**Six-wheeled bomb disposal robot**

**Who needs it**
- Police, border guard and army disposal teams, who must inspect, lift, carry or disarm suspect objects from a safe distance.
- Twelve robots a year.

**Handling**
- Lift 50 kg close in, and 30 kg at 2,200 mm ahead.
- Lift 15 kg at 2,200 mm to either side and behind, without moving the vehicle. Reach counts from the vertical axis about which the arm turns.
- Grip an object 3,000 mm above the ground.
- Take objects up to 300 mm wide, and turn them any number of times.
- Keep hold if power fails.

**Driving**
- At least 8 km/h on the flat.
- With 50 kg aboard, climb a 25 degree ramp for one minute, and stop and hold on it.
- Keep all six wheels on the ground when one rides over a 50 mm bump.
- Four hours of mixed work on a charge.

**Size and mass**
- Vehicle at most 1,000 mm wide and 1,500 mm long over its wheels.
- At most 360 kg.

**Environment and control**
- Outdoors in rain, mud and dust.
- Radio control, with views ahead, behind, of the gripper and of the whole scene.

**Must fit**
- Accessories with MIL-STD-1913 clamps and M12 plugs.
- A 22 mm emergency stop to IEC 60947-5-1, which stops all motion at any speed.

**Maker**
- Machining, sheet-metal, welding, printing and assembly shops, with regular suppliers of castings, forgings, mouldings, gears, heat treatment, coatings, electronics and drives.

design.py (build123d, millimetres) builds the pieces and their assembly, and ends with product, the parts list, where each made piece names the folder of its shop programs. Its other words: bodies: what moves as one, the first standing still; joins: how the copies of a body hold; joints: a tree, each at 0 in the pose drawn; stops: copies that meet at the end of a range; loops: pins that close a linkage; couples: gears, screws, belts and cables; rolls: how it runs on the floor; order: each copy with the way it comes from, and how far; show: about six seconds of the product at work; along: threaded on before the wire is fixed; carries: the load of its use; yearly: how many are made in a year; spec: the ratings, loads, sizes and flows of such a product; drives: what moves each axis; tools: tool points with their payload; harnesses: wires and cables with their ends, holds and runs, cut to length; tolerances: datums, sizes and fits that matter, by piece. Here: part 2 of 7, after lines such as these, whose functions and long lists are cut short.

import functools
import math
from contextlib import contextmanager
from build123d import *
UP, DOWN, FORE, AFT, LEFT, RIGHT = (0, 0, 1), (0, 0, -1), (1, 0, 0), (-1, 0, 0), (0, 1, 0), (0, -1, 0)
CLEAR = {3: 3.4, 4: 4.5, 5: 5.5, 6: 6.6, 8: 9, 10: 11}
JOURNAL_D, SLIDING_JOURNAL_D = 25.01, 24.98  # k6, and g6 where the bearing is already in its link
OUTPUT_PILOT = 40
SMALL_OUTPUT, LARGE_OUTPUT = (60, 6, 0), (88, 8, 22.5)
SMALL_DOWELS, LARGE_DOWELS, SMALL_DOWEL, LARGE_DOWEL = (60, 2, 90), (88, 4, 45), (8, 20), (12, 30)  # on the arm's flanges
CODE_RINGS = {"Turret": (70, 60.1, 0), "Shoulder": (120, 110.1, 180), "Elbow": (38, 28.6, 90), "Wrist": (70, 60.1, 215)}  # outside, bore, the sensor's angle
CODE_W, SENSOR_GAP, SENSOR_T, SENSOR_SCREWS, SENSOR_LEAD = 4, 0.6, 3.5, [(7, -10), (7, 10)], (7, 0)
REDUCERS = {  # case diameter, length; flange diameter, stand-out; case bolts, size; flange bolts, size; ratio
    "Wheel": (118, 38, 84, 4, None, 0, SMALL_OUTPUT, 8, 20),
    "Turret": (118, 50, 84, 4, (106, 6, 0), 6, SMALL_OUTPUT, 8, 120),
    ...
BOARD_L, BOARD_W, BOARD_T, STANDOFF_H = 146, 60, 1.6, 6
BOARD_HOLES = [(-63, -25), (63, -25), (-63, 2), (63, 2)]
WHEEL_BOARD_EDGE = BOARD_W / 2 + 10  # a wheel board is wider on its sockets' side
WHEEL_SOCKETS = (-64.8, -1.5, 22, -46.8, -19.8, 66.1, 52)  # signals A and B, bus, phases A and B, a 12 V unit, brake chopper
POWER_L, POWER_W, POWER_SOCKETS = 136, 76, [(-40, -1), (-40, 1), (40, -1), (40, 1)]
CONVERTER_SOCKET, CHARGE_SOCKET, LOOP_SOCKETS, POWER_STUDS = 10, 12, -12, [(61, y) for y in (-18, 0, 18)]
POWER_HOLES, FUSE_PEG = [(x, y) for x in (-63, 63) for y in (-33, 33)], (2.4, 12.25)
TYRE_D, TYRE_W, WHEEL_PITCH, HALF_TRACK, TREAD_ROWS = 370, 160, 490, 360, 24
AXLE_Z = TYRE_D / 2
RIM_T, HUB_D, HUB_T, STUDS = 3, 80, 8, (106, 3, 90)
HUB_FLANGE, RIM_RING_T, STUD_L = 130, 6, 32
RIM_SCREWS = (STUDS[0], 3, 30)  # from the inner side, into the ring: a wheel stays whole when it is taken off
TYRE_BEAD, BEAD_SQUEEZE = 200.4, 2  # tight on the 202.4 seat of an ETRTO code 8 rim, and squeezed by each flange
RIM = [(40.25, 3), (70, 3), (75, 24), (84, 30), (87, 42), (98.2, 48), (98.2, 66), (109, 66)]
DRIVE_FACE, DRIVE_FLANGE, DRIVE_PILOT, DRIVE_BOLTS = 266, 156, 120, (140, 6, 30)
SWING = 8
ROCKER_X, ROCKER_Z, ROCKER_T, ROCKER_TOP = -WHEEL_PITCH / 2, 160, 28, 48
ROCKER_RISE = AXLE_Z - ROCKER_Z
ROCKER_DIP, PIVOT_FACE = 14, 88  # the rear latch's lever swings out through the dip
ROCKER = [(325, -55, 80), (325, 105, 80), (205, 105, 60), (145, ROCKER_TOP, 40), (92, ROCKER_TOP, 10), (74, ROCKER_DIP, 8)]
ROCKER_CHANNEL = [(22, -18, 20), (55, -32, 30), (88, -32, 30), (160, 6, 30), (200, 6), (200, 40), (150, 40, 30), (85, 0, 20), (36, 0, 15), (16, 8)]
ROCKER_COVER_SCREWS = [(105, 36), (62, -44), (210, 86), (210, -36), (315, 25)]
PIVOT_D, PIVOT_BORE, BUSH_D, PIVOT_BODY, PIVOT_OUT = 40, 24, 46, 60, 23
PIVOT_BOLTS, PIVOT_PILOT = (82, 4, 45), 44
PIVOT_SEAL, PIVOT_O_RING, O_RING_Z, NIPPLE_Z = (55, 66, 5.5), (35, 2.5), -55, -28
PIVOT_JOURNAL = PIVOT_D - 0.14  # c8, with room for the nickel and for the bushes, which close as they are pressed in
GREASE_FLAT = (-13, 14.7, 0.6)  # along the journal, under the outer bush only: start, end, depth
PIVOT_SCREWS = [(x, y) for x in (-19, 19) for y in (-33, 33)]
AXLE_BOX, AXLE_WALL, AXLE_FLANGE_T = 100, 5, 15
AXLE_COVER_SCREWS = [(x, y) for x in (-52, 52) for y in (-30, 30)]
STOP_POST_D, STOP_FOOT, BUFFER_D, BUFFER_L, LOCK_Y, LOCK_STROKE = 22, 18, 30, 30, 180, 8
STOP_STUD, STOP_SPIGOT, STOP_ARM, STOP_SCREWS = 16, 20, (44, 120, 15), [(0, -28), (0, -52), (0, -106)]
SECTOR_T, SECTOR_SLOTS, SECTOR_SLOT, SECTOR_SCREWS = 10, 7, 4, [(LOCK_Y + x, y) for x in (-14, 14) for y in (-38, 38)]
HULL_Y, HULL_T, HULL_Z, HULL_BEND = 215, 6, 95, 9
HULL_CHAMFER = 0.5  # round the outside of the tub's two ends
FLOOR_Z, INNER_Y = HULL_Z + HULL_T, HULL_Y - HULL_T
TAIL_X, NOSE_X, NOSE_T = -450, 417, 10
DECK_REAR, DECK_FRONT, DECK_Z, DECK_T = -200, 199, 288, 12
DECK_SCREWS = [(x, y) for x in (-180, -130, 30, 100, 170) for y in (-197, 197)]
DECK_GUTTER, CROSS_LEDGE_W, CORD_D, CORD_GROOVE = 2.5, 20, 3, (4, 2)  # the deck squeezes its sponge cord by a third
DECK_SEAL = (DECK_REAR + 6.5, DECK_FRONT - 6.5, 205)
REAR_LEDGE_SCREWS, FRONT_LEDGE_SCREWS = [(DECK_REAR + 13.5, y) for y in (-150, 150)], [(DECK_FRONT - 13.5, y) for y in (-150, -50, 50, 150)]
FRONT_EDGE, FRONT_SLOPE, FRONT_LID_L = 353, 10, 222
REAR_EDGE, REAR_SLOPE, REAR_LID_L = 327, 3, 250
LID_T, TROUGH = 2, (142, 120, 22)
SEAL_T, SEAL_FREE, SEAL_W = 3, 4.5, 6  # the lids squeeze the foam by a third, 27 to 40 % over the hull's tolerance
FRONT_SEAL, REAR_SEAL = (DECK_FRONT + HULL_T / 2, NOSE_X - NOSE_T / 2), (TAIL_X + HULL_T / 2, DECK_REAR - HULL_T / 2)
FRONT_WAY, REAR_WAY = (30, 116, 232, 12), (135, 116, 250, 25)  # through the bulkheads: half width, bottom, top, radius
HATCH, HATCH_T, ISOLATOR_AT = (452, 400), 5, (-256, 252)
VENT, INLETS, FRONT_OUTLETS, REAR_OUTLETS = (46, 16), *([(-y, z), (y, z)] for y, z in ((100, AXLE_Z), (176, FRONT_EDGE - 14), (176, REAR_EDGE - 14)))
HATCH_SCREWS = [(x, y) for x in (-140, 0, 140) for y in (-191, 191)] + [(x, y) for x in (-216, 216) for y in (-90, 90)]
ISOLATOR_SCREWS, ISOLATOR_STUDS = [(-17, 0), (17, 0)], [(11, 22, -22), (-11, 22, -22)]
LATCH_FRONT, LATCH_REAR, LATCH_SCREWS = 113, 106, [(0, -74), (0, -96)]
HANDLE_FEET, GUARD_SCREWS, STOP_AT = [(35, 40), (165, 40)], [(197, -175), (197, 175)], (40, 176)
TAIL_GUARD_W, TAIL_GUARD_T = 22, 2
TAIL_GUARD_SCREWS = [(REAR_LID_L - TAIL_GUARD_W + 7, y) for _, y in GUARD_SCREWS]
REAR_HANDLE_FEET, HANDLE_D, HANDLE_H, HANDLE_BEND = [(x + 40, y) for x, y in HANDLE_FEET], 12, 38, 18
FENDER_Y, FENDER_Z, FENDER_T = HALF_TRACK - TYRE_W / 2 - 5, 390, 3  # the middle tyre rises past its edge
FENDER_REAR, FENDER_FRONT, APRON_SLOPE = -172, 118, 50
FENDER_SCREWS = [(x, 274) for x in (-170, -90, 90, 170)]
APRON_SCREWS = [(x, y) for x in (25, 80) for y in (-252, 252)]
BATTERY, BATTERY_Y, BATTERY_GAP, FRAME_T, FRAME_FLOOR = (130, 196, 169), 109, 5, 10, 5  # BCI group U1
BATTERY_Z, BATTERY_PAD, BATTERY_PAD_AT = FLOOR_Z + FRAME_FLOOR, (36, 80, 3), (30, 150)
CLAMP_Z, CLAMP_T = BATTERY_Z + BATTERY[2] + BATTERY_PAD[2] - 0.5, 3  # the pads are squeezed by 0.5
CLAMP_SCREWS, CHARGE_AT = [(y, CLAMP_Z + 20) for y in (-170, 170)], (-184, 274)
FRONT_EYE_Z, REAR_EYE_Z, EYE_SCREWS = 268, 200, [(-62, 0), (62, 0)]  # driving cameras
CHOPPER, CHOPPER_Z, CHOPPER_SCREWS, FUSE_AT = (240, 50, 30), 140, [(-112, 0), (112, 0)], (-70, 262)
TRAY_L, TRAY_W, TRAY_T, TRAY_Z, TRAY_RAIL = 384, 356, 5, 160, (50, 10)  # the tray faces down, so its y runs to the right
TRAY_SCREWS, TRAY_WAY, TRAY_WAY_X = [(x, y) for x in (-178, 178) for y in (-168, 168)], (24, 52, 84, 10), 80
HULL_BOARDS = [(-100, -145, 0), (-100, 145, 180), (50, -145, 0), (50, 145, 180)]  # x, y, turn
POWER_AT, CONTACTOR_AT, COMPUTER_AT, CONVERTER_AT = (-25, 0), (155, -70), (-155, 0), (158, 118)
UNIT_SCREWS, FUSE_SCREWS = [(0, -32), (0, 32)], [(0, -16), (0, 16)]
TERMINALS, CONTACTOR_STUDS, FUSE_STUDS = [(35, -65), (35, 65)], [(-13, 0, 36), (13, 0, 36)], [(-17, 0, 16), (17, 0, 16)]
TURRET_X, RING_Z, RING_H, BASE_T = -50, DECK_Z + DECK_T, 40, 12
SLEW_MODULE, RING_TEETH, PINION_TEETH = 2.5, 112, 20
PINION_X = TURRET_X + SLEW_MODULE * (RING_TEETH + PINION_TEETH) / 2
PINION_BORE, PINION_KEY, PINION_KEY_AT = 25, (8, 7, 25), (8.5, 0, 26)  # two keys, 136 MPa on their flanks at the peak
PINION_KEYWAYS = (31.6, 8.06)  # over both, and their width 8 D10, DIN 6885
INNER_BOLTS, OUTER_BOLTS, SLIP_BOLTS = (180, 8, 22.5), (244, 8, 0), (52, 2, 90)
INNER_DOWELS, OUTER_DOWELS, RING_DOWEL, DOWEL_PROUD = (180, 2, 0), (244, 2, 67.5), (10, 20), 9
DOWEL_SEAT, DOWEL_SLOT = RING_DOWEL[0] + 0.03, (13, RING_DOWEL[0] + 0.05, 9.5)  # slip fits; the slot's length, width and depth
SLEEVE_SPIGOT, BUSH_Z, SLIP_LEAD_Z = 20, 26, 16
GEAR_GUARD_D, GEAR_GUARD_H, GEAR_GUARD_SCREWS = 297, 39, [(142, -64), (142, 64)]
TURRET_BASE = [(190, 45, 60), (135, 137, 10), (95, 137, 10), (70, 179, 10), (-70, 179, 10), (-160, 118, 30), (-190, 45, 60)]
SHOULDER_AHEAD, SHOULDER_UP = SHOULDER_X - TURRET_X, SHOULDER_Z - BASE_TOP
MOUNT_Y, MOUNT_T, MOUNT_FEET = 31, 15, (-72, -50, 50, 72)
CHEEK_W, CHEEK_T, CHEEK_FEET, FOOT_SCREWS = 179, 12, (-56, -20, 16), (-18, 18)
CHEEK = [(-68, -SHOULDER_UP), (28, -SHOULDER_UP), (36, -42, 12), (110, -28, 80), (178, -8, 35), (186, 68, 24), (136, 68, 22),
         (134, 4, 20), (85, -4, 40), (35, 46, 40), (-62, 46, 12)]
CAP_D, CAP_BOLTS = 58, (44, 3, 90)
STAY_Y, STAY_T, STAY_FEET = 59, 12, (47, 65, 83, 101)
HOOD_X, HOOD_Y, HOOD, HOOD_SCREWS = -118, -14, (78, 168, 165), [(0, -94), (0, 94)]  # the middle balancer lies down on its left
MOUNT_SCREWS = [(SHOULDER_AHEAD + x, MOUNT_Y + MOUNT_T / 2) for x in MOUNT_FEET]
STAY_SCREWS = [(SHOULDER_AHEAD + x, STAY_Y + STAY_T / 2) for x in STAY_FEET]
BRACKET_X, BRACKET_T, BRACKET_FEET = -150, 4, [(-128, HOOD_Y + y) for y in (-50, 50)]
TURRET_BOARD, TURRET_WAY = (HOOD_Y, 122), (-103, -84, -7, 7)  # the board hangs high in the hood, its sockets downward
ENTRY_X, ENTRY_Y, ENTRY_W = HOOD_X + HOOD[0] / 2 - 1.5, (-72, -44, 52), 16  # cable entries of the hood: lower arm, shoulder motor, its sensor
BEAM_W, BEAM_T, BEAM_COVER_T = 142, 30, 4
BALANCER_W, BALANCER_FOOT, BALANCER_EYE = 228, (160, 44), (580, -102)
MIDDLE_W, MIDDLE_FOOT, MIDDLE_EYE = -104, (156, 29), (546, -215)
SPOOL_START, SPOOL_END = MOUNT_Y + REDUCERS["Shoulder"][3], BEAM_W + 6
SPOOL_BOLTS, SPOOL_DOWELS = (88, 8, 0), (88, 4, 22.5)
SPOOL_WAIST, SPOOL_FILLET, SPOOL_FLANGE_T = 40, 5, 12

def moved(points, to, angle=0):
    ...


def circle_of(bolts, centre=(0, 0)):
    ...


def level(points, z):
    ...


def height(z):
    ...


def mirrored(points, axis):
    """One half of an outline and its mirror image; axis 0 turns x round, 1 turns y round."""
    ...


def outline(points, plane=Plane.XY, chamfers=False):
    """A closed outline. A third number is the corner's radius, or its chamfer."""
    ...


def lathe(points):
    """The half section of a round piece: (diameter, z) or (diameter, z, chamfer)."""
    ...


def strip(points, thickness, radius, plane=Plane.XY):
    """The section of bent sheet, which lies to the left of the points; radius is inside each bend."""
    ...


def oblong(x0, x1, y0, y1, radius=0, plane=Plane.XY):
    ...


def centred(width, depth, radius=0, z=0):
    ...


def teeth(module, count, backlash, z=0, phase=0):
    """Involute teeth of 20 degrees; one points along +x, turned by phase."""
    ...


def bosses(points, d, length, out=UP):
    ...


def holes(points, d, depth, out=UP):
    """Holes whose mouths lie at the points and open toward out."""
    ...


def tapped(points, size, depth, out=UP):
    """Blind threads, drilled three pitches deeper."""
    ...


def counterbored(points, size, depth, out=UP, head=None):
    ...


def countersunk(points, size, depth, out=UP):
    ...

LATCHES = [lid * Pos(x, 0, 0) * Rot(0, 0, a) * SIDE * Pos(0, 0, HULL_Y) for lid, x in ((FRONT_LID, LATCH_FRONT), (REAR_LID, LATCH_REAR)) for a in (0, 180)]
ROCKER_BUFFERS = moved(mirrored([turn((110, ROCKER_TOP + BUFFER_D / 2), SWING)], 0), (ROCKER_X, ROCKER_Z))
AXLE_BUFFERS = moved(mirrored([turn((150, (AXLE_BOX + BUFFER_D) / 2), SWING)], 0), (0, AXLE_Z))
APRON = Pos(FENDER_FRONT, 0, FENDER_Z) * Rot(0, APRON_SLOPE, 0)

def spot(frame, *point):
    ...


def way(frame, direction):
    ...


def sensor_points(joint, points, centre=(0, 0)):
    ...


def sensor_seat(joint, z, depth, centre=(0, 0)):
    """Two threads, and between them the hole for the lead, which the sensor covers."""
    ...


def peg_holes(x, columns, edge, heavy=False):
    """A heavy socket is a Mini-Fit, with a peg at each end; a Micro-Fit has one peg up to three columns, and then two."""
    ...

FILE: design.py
@functools.cache
def make_wheel_board():
    *signals, bus, phases_a, phases_b, unit, chopper = WHEEL_SOCKETS
    mega_fit_pegs = [x + at for x in (phases_a, phases_b) for at in (-5.7, 5.7)] + [chopper]
    with BuildPart() as board:
        extrude(oblong(-BOARD_L / 2, BOARD_L / 2, -BOARD_W / 2, WHEEL_BOARD_EDGE), BOARD_T)
        holes(level(BOARD_HOLES, BOARD_T), 3.2, BOARD_T)
        for x, columns in zip((*signals, bus, unit), (4, 4, 6, 3)):
            peg_holes(x, columns, WHEEL_BOARD_EDGE, heavy=columns > 4)
        holes([(x, WHEEL_BOARD_EDGE - 8.6, BOARD_T) for x in mega_fit_pegs], 3, BOARD_T)
    return board.part


def make_power_board():
    with BuildPart() as board:
        extrude(centred(POWER_L, POWER_W), BOARD_T)
        holes(level(POWER_HOLES, BOARD_T), 3.2, BOARD_T)
        for x, side in POWER_SOCKETS:
            peg_holes(x, 6, side * POWER_W / 2, heavy=True)
            holes([(x - side * FUSE_PEG[0], side * FUSE_PEG[1], BOARD_T)], 2.4, BOARD_T)
        peg_holes(CONVERTER_SOCKET, 4, POWER_W / 2, heavy=True)
        peg_holes(CHARGE_SOCKET, 2, -POWER_W / 2)
        for side in (-1, 1):
            peg_holes(LOOP_SOCKETS, 1, side * POWER_W / 2)
    return board.part


# ---------------------------------------------------------------- wheels and suspension


@functools.cache
def make_tyre():
    top, side, lip = TYRE_D / 2, TYRE_W / 2, RIM[-1][1] - RIM_T + BEAD_SQUEEZE
    carcass = [(TYRE_BEAD / 2, lip, 4), (111, lip), (130, side + 1, 25), (168, side - 2, 26), (top - 9, 30, 60)]
    knobs = [(top - 8, 0, 0, 0), (top - 9, 27, 0.5, 5), (top - 12, 50, 0, 14), (top - 26, 67, 0.5, 52)]  # radius, across, stagger, lean
    with BuildPart() as tyre:
        revolve(outline(mirrored(carcass, 1), Plane.XZ), Axis.Z)
        with Locations(*(Rot(0, 0, 360 * (k + stagger) / TREAD_ROWS) * Pos(radius, 0, s * across) * Rot(0, -s * lean, 0)
                         for radius, across, stagger, lean in knobs for k in range(TREAD_ROWS) for s in ((1, -1) if across else (1,)))):
            Box(16, 21, 21)
    return tyre.part


@functools.cache
def make_rim_half():
    with BuildPart() as rim:
        revolve(strip(RIM[::-1], RIM_T, 3, Plane.XZ), Axis.Z)
        holes(level(circle_of(STUDS), RIM_T), CLEAR[10], RIM_T)
        holes(level(circle_of(RIM_SCREWS), RIM_T), CLEAR[6], RIM_T)
    return rim.part


@functools.cache
def make_rim_ring():
    """Spreads each wheel nut's 22 kN over the rim, to 40 MPa."""
    with BuildPart() as ring:
        bosses([(0, 0, 0)], HUB_FLANGE, RIM_RING_T)
        Hole(RIM[0][0])
        holes(level(circle_of(STUDS), RIM_RING_T), CLEAR[10], RIM_RING_T)
        holes(level(circle_of(RIM_SCREWS), RIM_RING_T), 6, RIM_RING_T)
    return ring.part


@functools.cache
def make_wheel_hub():
    with BuildPart() as hub:
        revolve(lathe([(0, -2.5), (OUTPUT_PILOT - 0.05, -2.5, 0.5), (OUTPUT_PILOT - 0.05, 0), (HUB_FLANGE, 0, 1), (HUB_FLANGE, HUB_T, 1), (HUB_D, HUB_T),
                       (HUB_D, 17, 1), (0, 17)]), Axis.Z)
        counterbored(level(circle_of(SMALL_OUTPUT), 17), 8, 17, head=9)
        holes(level(circle_of(STUDS), HUB_T), 12, HUB_T)
        holes(level(circle_of(RIM_SCREWS), HUB_T), 13, HUB_T)
        tapped([(0, 0, 17)], 6, 10)
    return hub.part


@functools.cache
def make_wheel_stud():
    with BuildPart() as stud:
        revolve(lathe([(0, -3), (17, -3, 0.5), (17, 0), (12.1, 0), (12.1, HUB_T - 0.5, 0.5), (10, HUB_T - 0.5), (10, STUD_L, 0.8), (0, STUD_L)]), Axis.Z)
    return stud.part


@functools.cache
def make_hub_cap():
    with BuildPart() as cap:
        revolve(lathe([(CLEAR[6], 0), (HUB_D - 2, 0), (HUB_D - 2, 4, 1), (38, 5), (36, 12, 1.5), (CLEAR[6], 12)]), Axis.Z)
    return cap.part


@functools.cache
def make_rocker():
    """z = 0 is the outer face. The cables of both wheels run in the channel to the hollow pivot."""
    wheels = [(s * WHEEL_PITCH / 2, ROCKER_RISE) for s in (-1, 1)]
    with BuildPart() as rocker:
        extrude(outline(mirrored([*ROCKER, (33, ROCKER_DIP, 8), (31, ROCKER_TOP, 10)], 0)), ROCKER_T)
        holes(level(wheels, ROCKER_T), DRIVE_PILOT, ROCKER_T)
        extrude(outline(mirrored(ROCKER_CHANNEL, 0), height(ROCKER_T)), -22, mode=Mode.SUBTRACT)
        holes([(0, 0, ROCKER_T)], PIVOT_PILOT, 22)
        counterbored(level(PIVOT_SCREWS, 0), 8, ROCKER_T, DOWN, head=6)
        tapped(level([p for wheel in wheels for p in circle_of(DRIVE_BOLTS, wheel)], 0), 6, 13, DOWN)
        tapped(level(mirrored(ROCKER_COVER_SCREWS, 0), ROCKER_T), 4, 9)
    return rocker.part


@functools.cache
def make_rocker_cover():
    """Its inner edge lies under the lip of the pivot's flange."""
    with BuildPart() as cover:
        extrude(outline([(26, ROCKER[0][1]), *ROCKER, (26, ROCKER_DIP)]), 3)
        holes([(0, 0, 3)], PIVOT_FACE + 0.6, 3)
        holes(level(ROCKER_COVER_SCREWS, 3), CLEAR[4], 3)
    return cover.part


@functools.cache
def make_pivot_housing():
    with BuildPart() as housing:
        revolve(lathe([(BUSH_D, 10, 0.5), (98, 10, 1), (98, 0), (PIVOT_BODY, 0), (PIVOT_BODY, -55, 1), (BUSH_D, -55, 0.5)]), Axis.Z)
        holes(level(circle_of(PIVOT_BOLTS), 10), 8, 10)
        holes([(0, PIVOT_BODY / 2, NIPPLE_Z)], 6, 10, LEFT)
    return housing.part


@functools.cache
def make_pivot_bush():
    """The outer one carries the lip seal; the O-ring seals in the plain bore of the inner one."""
    flange = PIVOT_SEAL[0] + 0.1
    with BuildPart() as bush:
        revolve(lathe([(PIVOT_D, 4.9, 0.5), (flange, 4.9, 0.5), (flange, 0), (BUSH_D + 0.05, 0), (BUSH_D + 0.05, -20, 0.5), (PIVOT_D, -20, 0.5)]), Axis.Z)
    return bush.part


@functools.cache
def make_pivot_seal():
    """Stretched onto the outer bush; its lip presses on the shaft's flange."""
    seat, outside, width = PIVOT_SEAL
    bore = seat - 1.5
    with BuildPart() as seal:
        revolve(lathe([(bore, 0), (outside, 0), (outside, 1), (bore + 6, 2), (outside, width - 1), (outside - 1, width), (bore + 4, 3.5), (bore, 3.5)]), Axis.Z)
    return seal.part


@functools.cache
def make_pivot_shaft():
    """Grease passes along its flat, and out under the seal's lip."""
    d, floor, (start, end, depth) = PIVOT_JOURNAL, PIVOT_D - 1.6 * PIVOT_O_RING[1], GREASE_FLAT
    groove = [(d, O_RING_Z + 1.6), (floor, O_RING_Z + 1.6), (floor, O_RING_Z - 1.6), (d, O_RING_Z - 1.6)]
    with BuildPart() as shaft:
        revolve(lathe([(PIVOT_BORE, PIVOT_OUT + 2, 2), (PIVOT_PILOT - 0.1, PIVOT_OUT + 2, 0.5), (PIVOT_PILOT - 0.1, PIVOT_OUT), (PIVOT_FACE, PIVOT_OUT),
                       (PIVOT_FACE, PIVOT_OUT - 3.1), (96, PIVOT_OUT - 3.1), (96, 15, 0.5),
                       (d, 15), *groove, (d, -60, 0.5), (32.5, -60), (32.5, -63), (35, -63), (35, -72, 1), (PIVOT_BORE, -72, 1)]), Axis.Z)
        extrude(oblong(d / 2 - depth, d, start, end, plane=Plane.XZ), d / 2, both=True, mode=Mode.SUBTRACT)
        holes(level(PIVOT_SCREWS, PIVOT_OUT), 8, 8)
    return shaft.part


def make_axle_beam():
    """x runs across the robot, z forward."""
    half = AXLE_BOX / 2
    with BuildPart() as beam:
        with BuildSketch(Plane.YZ):
            Rectangle(AXLE_BOX, AXLE_BOX)
            Rectangle(AXLE_BOX - 2 * AXLE_WALL, AXLE_BOX - 2 * AXLE_WALL, mode=Mode.SUBTRACT)
        extrude(amount=DRIVE_FACE - AXLE_FLANGE_T, both=True)
        holes([(0, 0, -half)], PIVOT_PILOT, AXLE_WALL, DOWN)
        holes(level(PIVOT_SCREWS, -half), CLEAR[8], AXLE_WALL, DOWN)
        holes(level(SECTOR_SCREWS, -half), 6, AXLE_WALL, DOWN)
        extrude(centred(84, 84, 12, half), -AXLE_WALL, mode=Mode.SUBTRACT)
        holes(level(AXLE_COVER_SCREWS, half), 4, AXLE_WALL)
    return beam.part


@functools.cache
def make_axle_flange():
    with BuildPart() as flange:
        revolve(lathe([(88, 0, 1), (160, 0, 1), (160, AXLE_FLANGE_T, 1), (DRIVE_PILOT, AXLE_FLANGE_T, 0.5), (DRIVE_PILOT, 6), (88, 6, 1)]), Axis.Z)
        holes(level(circle_of(DRIVE_BOLTS), AXLE_FLANGE_T), 6, AXLE_FLANGE_T)
    return flange.part


def make_axle_cover():
    with BuildPart() as cover:
        extrude(centred(124, 98, 8), 3)
        holes(level(AXLE_COVER_SCREWS, 3), CLEAR[4], 3)
    return cover.part


@functools.cache
def make_stop_post():
    """Carries a rubber sleeve, on which the front axle's travel ends. Its stud passes through the nose wall."""
    end = STOP_FOOT + BUFFER_L
    with BuildPart() as post:
        revolve(lathe([(0, -31), (STOP_STUD, -31, 1.2), (STOP_STUD, 0), (42, 0, 0.5), (42, STOP_FOOT, 2), (STOP_POST_D, STOP_FOOT), (STOP_POST_D, end, 1), (0, end)]), Axis.Z)
    return post.part


@functools.cache
def make_rocker_stop():
    """A kerb at 3 g puts 7 kN on its sleeve: the spigot takes the shear, and the arm the 255 N m, with 1.4 kN on its last screw."""
    width, length, thickness = STOP_ARM
    with BuildPart() as stop:
        extrude(outline(mirrored([(width / 2, -length, 14), (width / 2, width / 2, 14)], 0)), thickness)
        bosses([(0, 0, 0)], BUFFER_D + 6, STOP_FOOT)
        bosses([(0, 0, 0)], STOP_POST_D, STOP_FOOT + BUFFER_L)
        bosses([(0, 0, 0)], STOP_SPIGOT - 0.1, HULL_T - 0.5, DOWN)
        holes(level(STOP_SCREWS, thickness), 8, thickness)
    return stop.part


def make_lock_actuator():
    with BuildPart() as case:
        extrude(centred(44, 48, 6), -60)
        extrude(centred(44, 78, 6), -4)
        revolve(lathe([(0, 0), (16.1, 0), (16.1, -20), (24, -20), (24, -25 - LOCK_STROKE), (0, -25 - LOCK_STROKE)]), Axis.Z, mode=Mode.SUBTRACT)
        holes(level(UNIT_SCREWS, 0), CLEAR[5], 4)
    return case.part


def make_lock_pin():
    """It is sprung: its hardened tongue drops into a slot of the sector within 0.8 degrees of any angle of the axle."""
    half = SECTOR_SLOT / 2 - 0.1
    with BuildPart() as pin:
        revolve(lathe([(0, 14), (16, 14), (16, -20 - LOCK_STROKE), (23.8, -20 - LOCK_STROKE), (23.8, -25 - LOCK_STROKE), (0, -25 - LOCK_STROKE)]), Axis.Z)
        extrude(outline(mirrored([(half, 14), (half, 20, 1.7)], 0), Plane.YZ, chamfers=True), 7.5, both=True)
    return pin.part


@functools.cache
def make_lock_sector():
    """Hardened to 45 HRC; 4 kN bends a land with 240 MPa. The origin is the front axle's pivot."""
    with BuildPart() as sector:
        extrude(oblong(LOCK_Y - 23, LOCK_Y + 23, -47, 47, 9), SECTOR_T)
        with BuildSketch(height(SECTOR_T)):
            with PolarLocations(LOCK_Y, SECTOR_SLOTS, -SWING, 2 * SWING, endpoint=True):
                SlotOverall(22, SECTOR_SLOT)
        extrude(amount=-5.5, mode=Mode.SUBTRACT)
        countersunk(level(SECTOR_SCREWS, SECTOR_T), 6, SECTOR_T)
    return sector.part


# ---------------------------------------------------------------- hull


def edge_height(x):
    """The top of the hull's side under the two lids."""
    if x > 0:
        return FRONT_EDGE - (x - DECK_FRONT) * math.tan(math.radians(FRONT_SLOPE))
    return REAR_EDGE + (x - DECK_REAR) * math.tan(math.radians(REAR_SLOPE))


def make_hull_tub():
    top = [(TAIL_X, edge_height(TAIL_X)), (DECK_REAR, REAR_EDGE), (DECK_REAR, DECK_Z), (DECK_FRONT, DECK_Z), (DECK_FRONT, FRONT_EDGE), (NOSE_X, edge_height(NOSE_X))]
    with BuildPart() as tub:
        extrude(strip([(-HULL_Y, 360), (-HULL_Y, HULL_Z), (HULL_Y, HULL_Z), (HULL_Y, 360)], HULL_T, HULL_BEND, Plane.YZ.offset(TAIL_X)), NOSE_X - TAIL_X)
        chamfer(tub.edges().filter_by(Axis.Y).group_by(Axis.Z)[0], HULL_CHAMFER)
        extrude(outline([*top, (NOSE_X, 400), (TAIL_X, 400)], Plane.XZ), HULL_Y, both=True, mode=Mode.SUBTRACT)
        for out in (LEFT, RIGHT):
            for points, d in (([(ROCKER_X, ROCKER_Z)], PIVOT_BODY + 0.4), (circle_of(PIVOT_BOLTS, (ROCKER_X, ROCKER_Z)), CLEAR[8]), (FENDER_SCREWS, 5),
                              (ROCKER_BUFFERS, STOP_SPIGOT)):
                holes([(x, out[1] * HULL_Y, z) for x, z in points], d, HULL_T, out)
            countersunk([(x, -out[1] * INNER_Y, z) for at in ROCKER_BUFFERS for x, z in moved(STOP_SCREWS, at)], 8, HULL_T, out)
        extrude(centred(TRAY_L + 4, TRAY_W + 4, 12, HULL_Z), HULL_T, mode=Mode.SUBTRACT)
        holes(level(HATCH_SCREWS, FLOOR_Z), 5, HULL_T)
        for points, d in (([ISOLATOR_AT], 22.4), (moved(ISOLATOR_SCREWS, ISOLATOR_AT), CLEAR[5])):
            holes([(x, HULL_Y, z) for x, z in points], d, HULL_T, LEFT)
        for latch in LATCHES:
            holes([tuple(spot(latch, *p)) for p in LATCH_SCREWS], 4, HULL_T, tuple(way(latch, UP)))
    return tub.part


def wall_top(x, half, lift=0):
    """The top of a cross wall follows the lid's trough, a seal's thickness below it."""
    rail, floor, depth = TROUGH
    top, spread = edge_height(x) + lift, 0.4 * (SEAL_T - lift)
    depth /= math.cos(math.radians(FRONT_SLOPE if x > 0 else REAR_SLOPE))
    return mirrored([(half, top), (rail + spread, top), (floor + spread, top - depth)], 0)


def wall_outline(x):
    return outline([(INNER_Y, FLOOR_Z, HULL_BEND), *wall_top(x, INNER_Y), (-INNER_Y, FLOOR_Z, HULL_BEND)])


def cable_way(half, bottom, top, radius, wider=0):
    return oblong(-half - wider, half + wider, bottom - wider, top + wider, radius + wider)


def make_edge_trim(*opening):
    with BuildPart() as trim:
        extrude(cable_way(*opening, 4), 1.5)
        extrude(cable_way(*opening), -HULL_T - 1)
        extrude(cable_way(*opening, -1.5), HULL_T + 1, both=True, mode=Mode.SUBTRACT)
    return trim.part


def vent_holes(points, thickness):
    for point in points:
        extrude(Pos(*point) * centred(VENT[0] + 0.4, VENT[1] + 0.4, 4), thickness, mode=Mode.SUBTRACT)


@functools.cache
def make_vent():
    with BuildPart() as vent:
        extrude(centred(VENT[0] + 6, VENT[1] + 6, 6), 1.5)
        extrude(centred(*VENT, 4), -HULL_T)
        with GridLocations(0, 5, 1, 3):
            Box(42, 4, 3 * HULL_T, mode=Mode.SUBTRACT)
    return vent.part


def make_nose_wall():
    with BuildPart() as wall:
        extrude(wall_outline(FRONT_SEAL[1]), NOSE_T)
        holes([(0, AXLE_Z, NOSE_T)], PIVOT_BODY + 0.4, NOSE_T)
        holes(level(circle_of(PIVOT_BOLTS, (0, AXLE_Z)), NOSE_T), CLEAR[8], NOSE_T)
        holes(level(AXLE_BUFFERS, NOSE_T), STOP_STUD + 0.2, NOSE_T)
        holes([(*CHARGE_AT, NOSE_T)], 22.4, NOSE_T)
        vent_holes(INLETS, NOSE_T)
        holes(level(moved(FUSE_SCREWS, FUSE_AT), NOSE_T), 4, NOSE_T)
        holes([(LOCK_Y, AXLE_Z, NOSE_T), (0, FRONT_EYE_Z, NOSE_T)], 16.5, NOSE_T)
        holes(level(moved(UNIT_SCREWS, (LOCK_Y, AXLE_Z)) + moved(EYE_SCREWS, (0, FRONT_EYE_Z)), NOSE_T), 5, NOSE_T)
    return wall.part


def make_tail_wall():
    with BuildPart() as wall:
        extrude(wall_outline(REAR_SEAL[0]), HULL_T)
        holes([(0, REAR_EYE_Z, HULL_T), (0, CHOPPER_Z, HULL_T)], 16.5, HULL_T)
        holes(level(moved(EYE_SCREWS, (0, REAR_EYE_Z)) + moved(CHOPPER_SCREWS, (0, CHOPPER_Z)), HULL_T), 5, HULL_T)
        vent_holes(INLETS, HULL_T)
        holes(level(CLAMP_SCREWS, HULL_T), 5, HULL_T)
    return wall.part


def make_front_bulkhead():
    with BuildPart() as wall:
        extrude(wall_outline(FRONT_SEAL[0]), HULL_T)
        extrude(cable_way(*FRONT_WAY), HULL_T, mode=Mode.SUBTRACT)
        vent_holes(FRONT_OUTLETS, HULL_T)
        holes(level(CLAMP_SCREWS, HULL_T), 5, HULL_T)
    return wall.part


def make_rear_bulkhead():
    with BuildPart() as wall:
        extrude(wall_outline(REAR_SEAL[1]), HULL_T)
        extrude(cable_way(*REAR_WAY), HULL_T, mode=Mode.SUBTRACT)
        vent_holes(REAR_OUTLETS, HULL_T)
    return wall.part


@functools.cache
def make_deck_ledge():
    with BuildPart() as ledge:
        extrude(oblong(DECK_REAR, DECK_FRONT, -12, 12), -12)
        holes([(x, 0, 0) for x, y in DECK_SCREWS if y > 0], 8, 12)
    return ledge.part


def cross_ledge(x, points):
    """Welded tight to a bulkhead and to both side ledges, it closes the frame on which the deck seals."""
    with BuildPart() as ledge:
        extrude(oblong(x, x + CROSS_LEDGE_W, 24 - INNER_Y, INNER_Y - 24), -12)
        holes(level(points, 0), 6, 12)
    return ledge.part


def make_rear_ledge():
    return cross_ledge(DECK_REAR, REAR_LEDGE_SCREWS)


def make_front_ledge():
    return cross_ledge(DECK_FRONT - CROSS_LEDGE_W, FRONT_LEDGE_SCREWS)


@functools.cache
def make_tray_rail():
    width, thickness = TRAY_RAIL
    with BuildPart() as rail:
        extrude(oblong(-TRAY_L / 2, TRAY_L / 2, INNER_Y - width, INNER_Y), thickness)
        holes([(x, y, thickness) for x, y in TRAY_SCREWS if y > 0], 5, thickness)
    return rail.part


@functools.cache
def make_battery_frame():
    """Two seats, with 1 of play on three sides and 2 at the hull's wall, which lift the blocks over the tub's bends."""
    length, width, _ = BATTERY
    inner = BATTERY_Y - width / 2 - 1
    with BuildPart() as frame:
        extrude(oblong(0, length + 12, -200, 200), FRAME_T)
        for s in (-1, 1):
            extrude(oblong(BATTERY_GAP - 1, BATTERY_GAP + length + 1, s * inner, s * INNER_Y, 5, height(FRAME_FLOOR)), FRAME_T, UP, mode=Mode.SUBTRACT)
            extrude(oblong(BATTERY_GAP + 12, BATTERY_GAP + length - 12, s * (inner + 13), s * 187, 10), FRAME_T, UP, mode=Mode.SUBTRACT)
    return frame.part


@functools.cache
def make_battery():
    with BuildPart() as battery:
        extrude(centred(*BATTERY[:2], 5), BATTERY[2])
        bosses(level(TERMINALS, BATTERY[2]), 16, 3)
        bosses(level(TERMINALS, BATTERY[2]), 6, 12)
    return battery.part


@functools.cache
def make_battery_clamp():
    """It is pressed down on the blocks and screwed from the bay's side; the slots take 3 of height each way."""
    with BuildPart() as clamp:
        extrude(strip([(0, 31), (0, 0), (50, 0)], CLAMP_T, 3, Plane.XZ), 194, both=True)
        extrude(oblong(-10, 10, -148, 148, 3), 31, mode=Mode.SUBTRACT)
        with BuildSketch(Plane.YZ):
            with Locations(*((y, z - CLAMP_Z) for y, z in CLAMP_SCREWS)):
                SlotCenterToCenter(6, CLEAR[5], rotation=90)
        extrude(amount=CLAMP_T, mode=Mode.SUBTRACT)
    return clamp.part


@functools.cache
def make_battery_pad():
    with BuildPart() as pad:
        extrude(centred(*BATTERY_PAD[:2], 3), BATTERY_PAD[2])
    return pad.part


@functools.cache
def make_charge_socket():
    with BuildPart() as socket:
        revolve(lathe([(0, -24), (22, -24), (22, 0), (30, 0), (30, 3), (26, 3), (26, 14, 2), (0, 14)]), Axis.Z)
    return socket.part


def make_belly_hatch():
    """Nothing hangs on it. With the robot on ramps, it opens on every board, plug and blade fuse of the hull, and on the contactor."""
    with BuildPart() as hatch:
        extrude(centred(*HATCH, 12), HATCH_T)
        countersunk(level(HATCH_SCREWS, 0), 5, HATCH_T, DOWN)
    return hatch.part


def make_isolator():
    with BuildPart() as switch:
        extrude(centred(44, 44, 3), -38)
        bosses([(0, 0, 0)], 22, 14)
        extrude(centred(6, 20, 2, 14), 18)
        bosses(ISOLATOR_STUDS, 6, 9, LEFT)
        holes(level(ISOLATOR_SCREWS, 0), 5, 8)
    return switch.part


def make_electronics_tray():
    with BuildPart() as tray:
        extrude(centred(TRAY_L, TRAY_W, 10), TRAY_T)
        holes(level(TRAY_SCREWS, TRAY_T), CLEAR[5], TRAY_T)
        extrude(Pos(TRAY_WAY_X, 0) * cable_way(*TRAY_WAY), TRAY_T, mode=Mode.SUBTRACT)
        holes(level([p for x, y, angle in HULL_BOARDS for p in moved(BOARD_HOLES, (x, y), angle)] + moved(POWER_HOLES, POWER_AT), TRAY_T), 3, TRAY_T)
        holes(level([p for at in (CONTACTOR_AT, COMPUTER_AT, CONVERTER_AT) for p in moved(UNIT_SCREWS, at)], TRAY_T), 4, TRAY_T)
    return tray.part


def make_brake_chopper():
    length, width, high = CHOPPER
    with BuildPart() as chopper:
        extrude(centred(length, width, 4), 4)
        extrude(centred(length - 32, width), high)
        with Locations((0, 0, high)):
            with GridLocations(10, 0, 20, 1):
                Box(6, width, 20, mode=Mode.SUBTRACT)
        holes(level(CHOPPER_SCREWS, 4), CLEAR[5], 4)
    return chopper.part


def make_contactor():
    with BuildPart() as contactor:
        extrude(centred(24, 78, 8), 4)
        bosses([(0, 0, 0)], 48, 36)
        bosses(CONTACTOR_STUDS, 5, 9)
        holes(level(UNIT_SCREWS, 4), CLEAR[4], 4)
    return contactor.part


def make_main_fuse():
    with BuildPart() as fuse:
        extrude(centred(20, 42, 4), 4)
        extrude(centred(50, 18, 3), 16)
        bosses(FUSE_STUDS, 5, 9)
        holes(level(FUSE_SCREWS, 4), CLEAR[4], 4)
    return fuse.part


def make_computer():
    with BuildPart() as computer:
        extrude(centred(56, 76, 4), 4)
        extrude(centred(56, 52, 3), 26)
        holes(level(UNIT_SCREWS, 4), CLEAR[4], 4)
    return computer.part


@functools.cache
def make_converter():
    with BuildPart() as converter:
        extrude(centred(64, 76, 4), 4)
        extrude(centred(64, 52, 3), 32)
        holes(level(UNIT_SCREWS, 4), CLEAR[4], 4)
    return converter.part


@functools.cache
def make_driving_camera():
    with BuildPart() as camera:
        extrude(centred(138, 24, 6), 4)
        extrude(centred(108, 42, 8), 40)
        bosses([(0, 0, 40)], 32, 6)
        holes([(0, 0, 46)], 24, 3)
        holes([(-36, 0, 40), (36, 0, 40)], 24, 2)
        holes(level(EYE_SCREWS, 4), CLEAR[5], 4)
    return camera.part


def deck_seal_band(width):
    rear, front, side = DECK_SEAL
    with BuildSketch() as band:
        for half, mode in ((width / 2, Mode.ADD), (-width / 2, Mode.SUBTRACT)):
            add(oblong(rear - half, front + half, -side - half, side + half, 7 + half), mode=mode)
    return band.sketch


def make_deck_seal():
    with BuildPart() as seal:
        extrude(deck_seal_band(CORD_D), CORD_D)
    return seal.part


def make_deck():
    """Steel, as the slewing ring's seat, with a hole and a slot for its dowels. Rain runs off to the sides along the gutter at each end."""
    with BuildPart() as deck:
        extrude(oblong(DECK_REAR + DECK_GUTTER, DECK_FRONT - DECK_GUTTER, -HULL_Y, HULL_Y), DECK_T)
        extrude(deck_seal_band(CORD_GROOVE[0]), CORD_GROOVE[1], mode=Mode.SUBTRACT)
        holes(level(REAR_LEDGE_SCREWS + FRONT_LEDGE_SCREWS, DECK_T), CLEAR[6], DECK_T)
        holes(level(DECK_SCREWS + circle_of(INNER_BOLTS, (TURRET_X, 0)), DECK_T), CLEAR[8], DECK_T)
        holes([(TURRET_X, 0, DECK_T)], 28, DECK_T)
        locating, clocking = circle_of(INNER_DOWELS, (TURRET_X, 0))
        holes([(*locating, DECK_T)], DOWEL_SEAT, DECK_T)
        with BuildSketch(height(DECK_T)):
            with Locations(clocking):
                SlotOverall(*DOWEL_SLOT[:2], rotation=INNER_DOWELS[2])
        extrude(amount=-DOWEL_SLOT[2], mode=Mode.SUBTRACT)
        sensor_seat("Turret", DECK_T, DECK_T, (TURRET_X, 0))
        holes(level(circle_of(SLIP_BOLTS, (TURRET_X, 0)), DECK_T), 4, DECK_T)
        holes(level(moved(GEAR_GUARD_SCREWS, (TURRET_X, 0)), DECK_T), 5, DECK_T)
        holes([(PINION_X, 0, DECK_T)], 86, DECK_T)
        countersunk(level(circle_of(REDUCERS["Turret"][4], (PINION_X, 0)), DECK_T), 6, DECK_T)
    return deck.part


def lid_section():
    rail, floor, depth = TROUGH
    return strip(mirrored([(-HULL_Y - 2, -20), (-HULL_Y - 2, 0), (-rail, 0), (-floor, -depth)], 0), LID_T, 2, Plane.YZ)


def latch_slots(x):
    for side in (-1, 1):
        extrude(oblong(x - 13.5, x + 13.5, -13.5, -10, plane=Plane.XZ.offset(side * HULL_Y)), side * 6, mode=Mode.SUBTRACT)


def make_front_lid():
    with BuildPart() as lid:
        extrude(lid_section(), FRONT_LID_L)
        latch_slots(LATCH_FRONT)
        holes(level(HANDLE_FEET + GUARD_SCREWS, LID_T), CLEAR[5], 30)
        holes([(*STOP_AT, LID_T)], 22.4, LID_T)  # IEC 60947-5-1, 22 mm
    return lid.part

def make_rear_lid():
    with BuildPart() as lid:
        extrude(lid_section(), REAR_LID_L)
        latch_slots(LATCH_REAR)
        holes(level(REAR_HANDLE_FEET + TAIL_GUARD_SCREWS, LID_T), CLEAR[5], 30)
    return lid.part


def make_lid_seal(*walls):
    """Runs all round a bay, over two cross walls and the hull's sides."""
    start, end = walls[0] - SEAL_W / 2, walls[1] + SEAL_W / 2
    side = [(start, edge_height(start)), (end, edge_height(end)), (end, edge_height(end) + SEAL_FREE), (start, edge_height(start) + SEAL_FREE)]
    with BuildPart() as seal:
        for y in (INNER_Y, -HULL_Y):
            extrude(outline(side, Plane.XZ.offset(y)), HULL_T)
        for x in walls:
            extrude(outline(wall_top(x, INNER_Y)[::-1] + wall_top(x, INNER_Y, SEAL_FREE), Plane.YZ.offset(x)), SEAL_W / 2, both=True)
    return seal.part


@functools.cache
def make_lid_handle():
    span = HANDLE_FEET[1][0] - HANDLE_FEET[0][0]
    with BuildPart() as handle:
        with BuildLine(Plane.XZ):
            FilletPolyline((0, 0), (0, HANDLE_H), (span, HANDLE_H), (span, 0), radius=HANDLE_BEND)
        with BuildSketch():
            Circle(HANDLE_D / 2)
        sweep()
        tapped([(0, 0, 0), (span, 0, 0)], 5, 10, DOWN)
    return handle.part


def make_nose_guard():
    end = FRONT_LID_L + 8
    with BuildPart() as guard:
        extrude(strip([(end - 45, 0), (end, 0), (end, -22)], 2, 2, Plane.XZ), 200, both=True)
        holes(level(GUARD_SCREWS, 2), CLEAR[5], 2)
    return guard.part


def make_tail_guard():
    """A wear strip over the rear lid's edge; it follows the trough."""
    rail, floor, depth = TROUGH
    section = mirrored([(-200, 0), (1 - rail, 0), (1 - floor, -depth)], 0)
    with BuildPart() as guard:
        extrude(strip(section, TAIL_GUARD_T, 2, Plane.YZ.offset(REAR_LID_L)), -TAIL_GUARD_W)
        holes(level(TAIL_GUARD_SCREWS, TAIL_GUARD_T), CLEAR[5], TAIL_GUARD_T)
    return guard.part


def make_stop_button():
    with BuildPart() as button:
        revolve(lathe([(0, -38), (22, -38), (22, 0), (28, 0), (28, 6), (18, 6), (18, 12), (34, 12), (34, 22, 4), (0, 22)]), Axis.Z)
    return button.part


@functools.cache
def make_latch():
    """y = 0 is the hull's edge; the hook draws the lid down on its seal, and its tooth enters the lid's skirt."""
    lid = SEAL_T + LID_T
    with BuildPart() as latch:
        extrude(outline([(-135, 0), (-62, 0), (-58, 15, 4), (-100, 15, 20), (-137, 10)], Plane.YZ), 11, both=True)
        extrude(outline([(-64, 7), (lid - 15, 7), (lid - 15, 1), (lid - 12.5, 1), (lid - 12.5, 7), (lid, 7), (lid, -8), (lid + 2.5, -8), (lid + 2.5, 11, 3), (-64, 11)], Plane.YZ), 13, both=True)
        extrude(oblong(-7, 7, -30, -14, 2), 15, mode=Mode.SUBTRACT)
        extrude(oblong(-8, 8, -54, -38, 2), 15, mode=Mode.SUBTRACT)
        holes(level(LATCH_SCREWS, 16), 9, 14)
        holes(level(LATCH_SCREWS, 2), CLEAR[4], 2)
    return latch.part


def make_left_fender():
    nose = moved([(100, 0)], (FENDER_FRONT, FENDER_Z), -APRON_SLOPE)[0]
    start, end, edge = FENDER_REAR + 8, FENDER_FRONT - 8, HULL_Y + 9
    with BuildPart() as fender:
        extrude(strip([nose, (FENDER_FRONT, FENDER_Z), (FENDER_REAR, FENDER_Z), (-229, 290)], FENDER_T, 4, Plane.XZ.offset(-edge)), edge - FENDER_Y)
        extrude(strip([(edge, FENDER_Z), (HULL_Y, FENDER_Z), (HULL_Y, 378)], FENDER_T, 4, Plane.YZ.offset(start)), end - start)
        extrude(outline([(start, 378), (end, 378), (190, 290), (190, 262, 5), (-194, 262, 5), (-194, 335)], Plane.XZ.offset(-HULL_Y)), -FENDER_T)
        holes([(x, HULL_Y, z) for x, z in FENDER_SCREWS], CLEAR[5], FENDER_T, RIGHT)
        holes([tuple(spot(APRON, x, y, 1)) for x, y in APRON_SCREWS if y > 0], CLEAR[4], FENDER_T + 2, tuple(way(APRON, UP)))
    return fender.part


def make_right_fender():
    left = make_left_fender()
    with BuildPart() as fender:
        mirror(left, Plane.XZ)
    return fender.part


def make_apron():
    """x runs down the slope; the notch clears the turret."""
    with BuildPart() as apron:
        extrude(outline(mirrored([(54, 190, 10), (2, HULL_Y + 4, 3), (2, FENDER_Y, 3), (128, FENDER_Y, 8), (140, HULL_Y + 9, 3), (108, HULL_Y + 6, 3)], 1)), FENDER_T)
        holes(level(APRON_SCREWS, FENDER_T), CLEAR[4], FENDER_T)
    return apron.part


# ---------------------------------------------------------------- turret


def make_slewing_inner_ring():
    with BuildPart() as ring:
        revolve(lathe([(150, 0), (210, 0), (210, 15), (218, 20), (210, 25), (210, RING_H - 6), (150, RING_H - 6)]), Axis.Z)
        holes(level(circle_of(INNER_BOLTS), 0), 8, 18, DOWN)
        holes(level(circle_of(INNER_DOWELS), 0), RING_DOWEL[0], 12, DOWN)
    return ring.part


def make_slewing_outer_ring():
    with BuildPart() as ring:
        extrude(teeth(SLEW_MODULE, RING_TEETH, 0.2, 6), 24)
        bosses([(0, 0, 30)], 268, RING_H - 30)
        revolve(lathe([(0, 0), (210.2, 0), (210.2, 14.9), (218.3, 20), (210.2, 25.1), (210.2, RING_H), (0, RING_H)]), Axis.Z, mode=Mode.SUBTRACT)
        counterbored(level(circle_of(OUTER_BOLTS), 6), 8, RING_H, DOWN, head=10)
        holes(level(circle_of(OUTER_DOWELS), RING_H), RING_DOWEL[0], 12)
    return ring.part


def make_pinion_shaft():
    with BuildPart() as shaft:
        revolve(lathe([(0, -2.5), (OUTPUT_PILOT - 0.05, -2.5, 0.5), (OUTPUT_PILOT - 0.05, 0), (82, 0, 0.5), (82, 10, 0.5), (36, 10), (36, 13), (PINION_BORE - 0.02, 13),
                       (PINION_BORE - 0.02, 38.5, 0.5), (0, 38.5)]), Axis.Z)
        countersunk(level(circle_of(SMALL_OUTPUT), 10), 8, 10)
        tapped([(0, 0, 38.5)], 6, 14)
        for side in (-1, 1):
            with BuildSketch(Plane.YZ.offset(side * PINION_KEY_AT[0])):
                with Locations((0, PINION_KEY_AT[2] + 5)):
                    SlotOverall(PINION_KEY[2] + 10, PINION_KEY[0], rotation=90)
            extrude(amount=side * 5, mode=Mode.SUBTRACT)
    return shaft.part


def make_turret_pinion():
    with BuildPart() as pinion:
        extrude(teeth(SLEW_MODULE, PINION_TEETH, 0.2), 26)
        Hole(PINION_BORE / 2)
        extrude(centred(*PINION_KEYWAYS), 26, mode=Mode.SUBTRACT)
    return pinion.part


def make_pinion_washer():
    with BuildPart() as washer:
        revolve(lathe([(0, 0), (36, 0), (36, 5, 1), (0, 5)]), Axis.Z)
        countersunk([(0, 0, 5)], 6, 5)
    return washer.part


def make_gear_guard():
    """Covers the pinion and the teeth that run into it."""
    pinion = [(PINION_X - TURRET_X, 0, 0)]
    with BuildPart() as guard:
        bosses([(0, 0, 0)], GEAR_GUARD_D, GEAR_GUARD_H)
        extrude(oblong(100, 160, -80, 80), GEAR_GUARD_H, mode=Mode.INTERSECT)
        bosses(pinion, 68, GEAR_GUARD_H)
        bosses(level(GEAR_GUARD_SCREWS, 0), 24, 5)
        Hole(GEAR_GUARD_D / 2 - 4)
        holes(pinion, 61, GEAR_GUARD_H - 2, DOWN)
        holes(pinion, 88, 3.5, DOWN)
        holes(level(GEAR_GUARD_SCREWS, 5), CLEAR[5], 5)
    return guard.part


def make_turret_slip_ring():
    with BuildPart() as stator:
        revolve(lathe([(0, -62), (40, -62, 1), (40, -4), (62, -4), (62, 0), (20.1, 0), (20.1, -10), (28, -10), (28, -50), (0, -50)]), Axis.Z)
        holes(level(circle_of(SLIP_BOLTS), 0), CLEAR[4], 4)
    return stator.part


def make_turret_slip_rotor():
    neck = DECK_T + BUSH_Z - 2
    with BuildPart() as rotor:
        revolve(lathe([(0, -49.9), (27.8, -49.9), (27.8, -10.1), (20, -10.1), (20, neck), (14, neck), (14, neck + 12, 1), (0, neck + 12)]), Axis.Z)
    return rotor.part


@functools.cache
def make_turret_sleeve():
    """Hangs under the turret's base: it carries the code ring, and turns the slip ring through a rubber bush."""
    spigot, seat = SLEEVE_SPIGOT + 0.05, CODE_RINGS["Turret"][1] - 0.1
    with BuildPart() as sleeve:
        revolve(lathe([(0, RING_H + BASE_T), (spigot, RING_H + BASE_T, 0.5), (spigot, RING_H), (40, RING_H), (40, 6), (seat, 6, 0.5), (seat, 0.6, 0.3), (28, 0.6, 1),
                       (28, BUSH_Z), (22, BUSH_Z, 0.5), (22, BUSH_Z + 11), (0, BUSH_Z + 11)]), Axis.Z)
        holes([(-20, 0, SLIP_LEAD_Z)], 14, 12, AFT)
    return sleeve.part


def make_turret_base():
    """One of the slewing ring's dowels locates it in a hole; the other clocks it in a slot that points to the first."""
    locating, clocking = circle_of(OUTER_DOWELS)
    with BuildPart() as base:
        extrude(outline(mirrored(TURRET_BASE, 1)), -BASE_T)
        holes(level(circle_of(OUTER_BOLTS) + [(x, s * (CHEEK_W - 15)) for x in FOOT_SCREWS for s in (-1, 1)], 0), 8, BASE_T)
        countersunk(level(MOUNT_SCREWS, -BASE_T), 8, BASE_T, DOWN)
        countersunk(level(STAY_SCREWS, -BASE_T), 6, BASE_T, DOWN)
        holes([(0, 0, 0)], SLEEVE_SPIGOT, BASE_T)
        holes([(*locating, 0)], DOWEL_SEAT, BASE_T)
        with BuildSketch(height(-BASE_T)):
            with Locations(clocking):
                SlotOverall(*DOWEL_SLOT[:2], rotation=OUTER_DOWELS[2])
        extrude(amount=DOWEL_SLOT[2], mode=Mode.SUBTRACT)
        extrude(oblong(*TURRET_WAY, 6), -BASE_T, mode=Mode.SUBTRACT)  # the slip ring's lead comes up inside the hood
        extrude(oblong(TURRET_WAY[0], -56, *TURRET_WAY[2:], 6, height(-BASE_T)), 7, mode=Mode.SUBTRACT)
        holes(level(BRACKET_FEET, 0), 5, BASE_T)
        holes(level(moved(HOOD_SCREWS, (HOOD_X, HOOD_Y)), 0), 5, BASE_T)
    return base.part


def make_shoulder_mount():
    _, _, flange, _, bolts, size, *_ = REDUCERS["Shoulder"]
    r = bolts[0] / 2 + 13
    with BuildPart() as mount:
        extrude(outline([(-r, -SHOULDER_UP), (r, -SHOULDER_UP), (r, r, r), (-r, r, r)]), MOUNT_T)
        Hole(flange / 2 + 1)
        holes(level(circle_of(bolts), MOUNT_T), CLEAR[size], MOUNT_T)
        tapped(level(sensor_points("Shoulder", SENSOR_SCREWS), 0), 3, 8, DOWN)
        tapped([(x, -SHOULDER_UP, MOUNT_T / 2) for x in MOUNT_FEET], 8, 20, RIGHT)
    return mount.part


def make_shoulder_spool():
    """Takes the shoulder's torque to the left beam; the middle balancer lies down over its waist."""
    length, t = SPOOL_END - SPOOL_START, SPOOL_FLANGE_T
    with BuildPart() as spool:
        revolve(lathe([(0, -2.5), (OUTPUT_PILOT - 0.05, -2.5, 0.5), (OUTPUT_PILOT - 0.05, 0), (109.9, 0, 0.5), (109.9, t), (SPOOL_WAIST, t), (SPOOL_WAIST, length - t),
                       (109.9, length - t), (109.9, length, 0.5), (0, length)]), Axis.Z)
        fillet(spool.edges().filter_by(GeomType.CIRCLE).filter_by(lambda edge: math.isclose(edge.radius, SPOOL_WAIST / 2)), SPOOL_FILLET)
        holes(level(circle_of(LARGE_OUTPUT), t), CLEAR[10], t)
        holes(level(circle_of(LARGE_DOWELS), t), LARGE_DOWEL[0], t)
        holes(level(circle_of(SPOOL_BOLTS), length), 10, t)
        holes(level(circle_of(LARGE_OUTPUT), length), LARGE_DOWEL[0], t)  # the driver passes here; then every second one takes a dowel
    return spool.part


@functools.cache
def make_cheek_foot():
    with BuildPart() as foot:
        extrude(centred(96, 30), 20)
        counterbored([(x, 0, 20) for x in FOOT_SCREWS], 8, 20)
        tapped([(x + SHOULDER_AHEAD, -15, 10) for x in CHEEK_FEET], 8, 16, RIGHT)
    return foot.part


@functools.cache
def make_turret_cheek():
    with BuildPart() as cheek:
        extrude(outline(CHEEK), CHEEK_T)
        Hole(15)
        holes(level(circle_of(CAP_BOLTS), CHEEK_T), 4, CHEEK_T)
        holes([(x, 10 - SHOULDER_UP, CHEEK_T) for x in CHEEK_FEET], CLEAR[8], CHEEK_T)
        holes([(*BALANCER_FOOT, CHEEK_T)], 10, CHEEK_T)
    return cheek.part


@functools.cache
def make_shoulder_pin():
    """It slides into its bearing by hand: the inner ring stands still under the load, and needs no tight fit."""
    shoulder = BEAM_W + BEAM_T - CHEEK_W - CHEEK_T
    with BuildPart() as pin:
        revolve(lathe([(0, 4), (CAP_D, 4, 1), (CAP_D, 0), (29.96, 0), (29.96, shoulder, 0.5), (SLIDING_JOURNAL_D, shoulder), (SLIDING_JOURNAL_D, shoulder - 12, 0.5), (0, shoulder - 12)]), Axis.Z)
        countersunk(level(circle_of(CAP_BOLTS), 4), 4, 4)
    return pin.part


def make_balancer_stay():
    x, z = MIDDLE_FOOT
    with BuildPart() as stay:
        extrude(outline([(35, -SHOULDER_UP), (113, -SHOULDER_UP), (122, -50, 30), (x + 26, z - 14, 22), (x + 14, z + 28, 20), (x - 24, z + 20, 20), (35, -70, 20)]), STAY_T)
        holes([(x, z, STAY_T)], 10, STAY_T)
        tapped([(foot, -SHOULDER_UP, STAY_T / 2) for foot in STAY_FEET], 6, 15, RIGHT)
    return stay.part


def make_turret_hood():
    length, width, high = HOOD
    with BuildPart() as hood:
        extrude(centred(length, width, 12), high)
        chamfer(hood.edges().group_by(Axis.Z)[-1], 2)
        extrude(outline(mirrored([(width / 2 + 19, 0), (width / 2 + 19, 5), (width / 2 - 1, 28)], 0), Plane.YZ), 11, both=True)
        extrude(centred(length - 6, width - 6, 9), high - 4, mode=Mode.SUBTRACT)
        for y in ENTRY_Y:
            extrude(oblong(0, length, y - HOOD_Y - ENTRY_W / 2, y - HOOD_Y + ENTRY_W / 2), ENTRY_W, mode=Mode.SUBTRACT)
        holes(level(HOOD_SCREWS, 30), 11, 25)
        holes(level(HOOD_SCREWS, 5), CLEAR[5], 5)
    return hood.part


@functools.cache
def make_cable_entry():
    """The hood's wall comes down into its groove."""
    with BuildPart() as entry:
        extrude(centred(3.4, ENTRY_W + 0.4), ENTRY_W + 0.4)
        for x in (-3.2, 1.7):
            extrude(oblong(x, x + 1.5, -ENTRY_W / 2 - 1.5, ENTRY_W / 2 + 1.5), ENTRY_W + 2)
        holes([(4, 0, ENTRY_W / 2)], 9, 8, FORE)
    return entry.part


@functools.cache
def make_board_bracket():
    face = BRACKET_X + BRACKET_T
    with BuildPart() as bracket:
        extrude(strip([(BRACKET_X, 154), (BRACKET_X, 0), (-118, 0)], BRACKET_T, 4, Plane.XZ.offset(-HOOD_Y)), 70, both=True)
        holes(level(BRACKET_FEET, BRACKET_T), CLEAR[5], BRACKET_T)
        holes([(face, *p) for p in moved(BOARD_HOLES, TURRET_BOARD, 180)], 3, BRACKET_T, FORE)
    return bracket.part
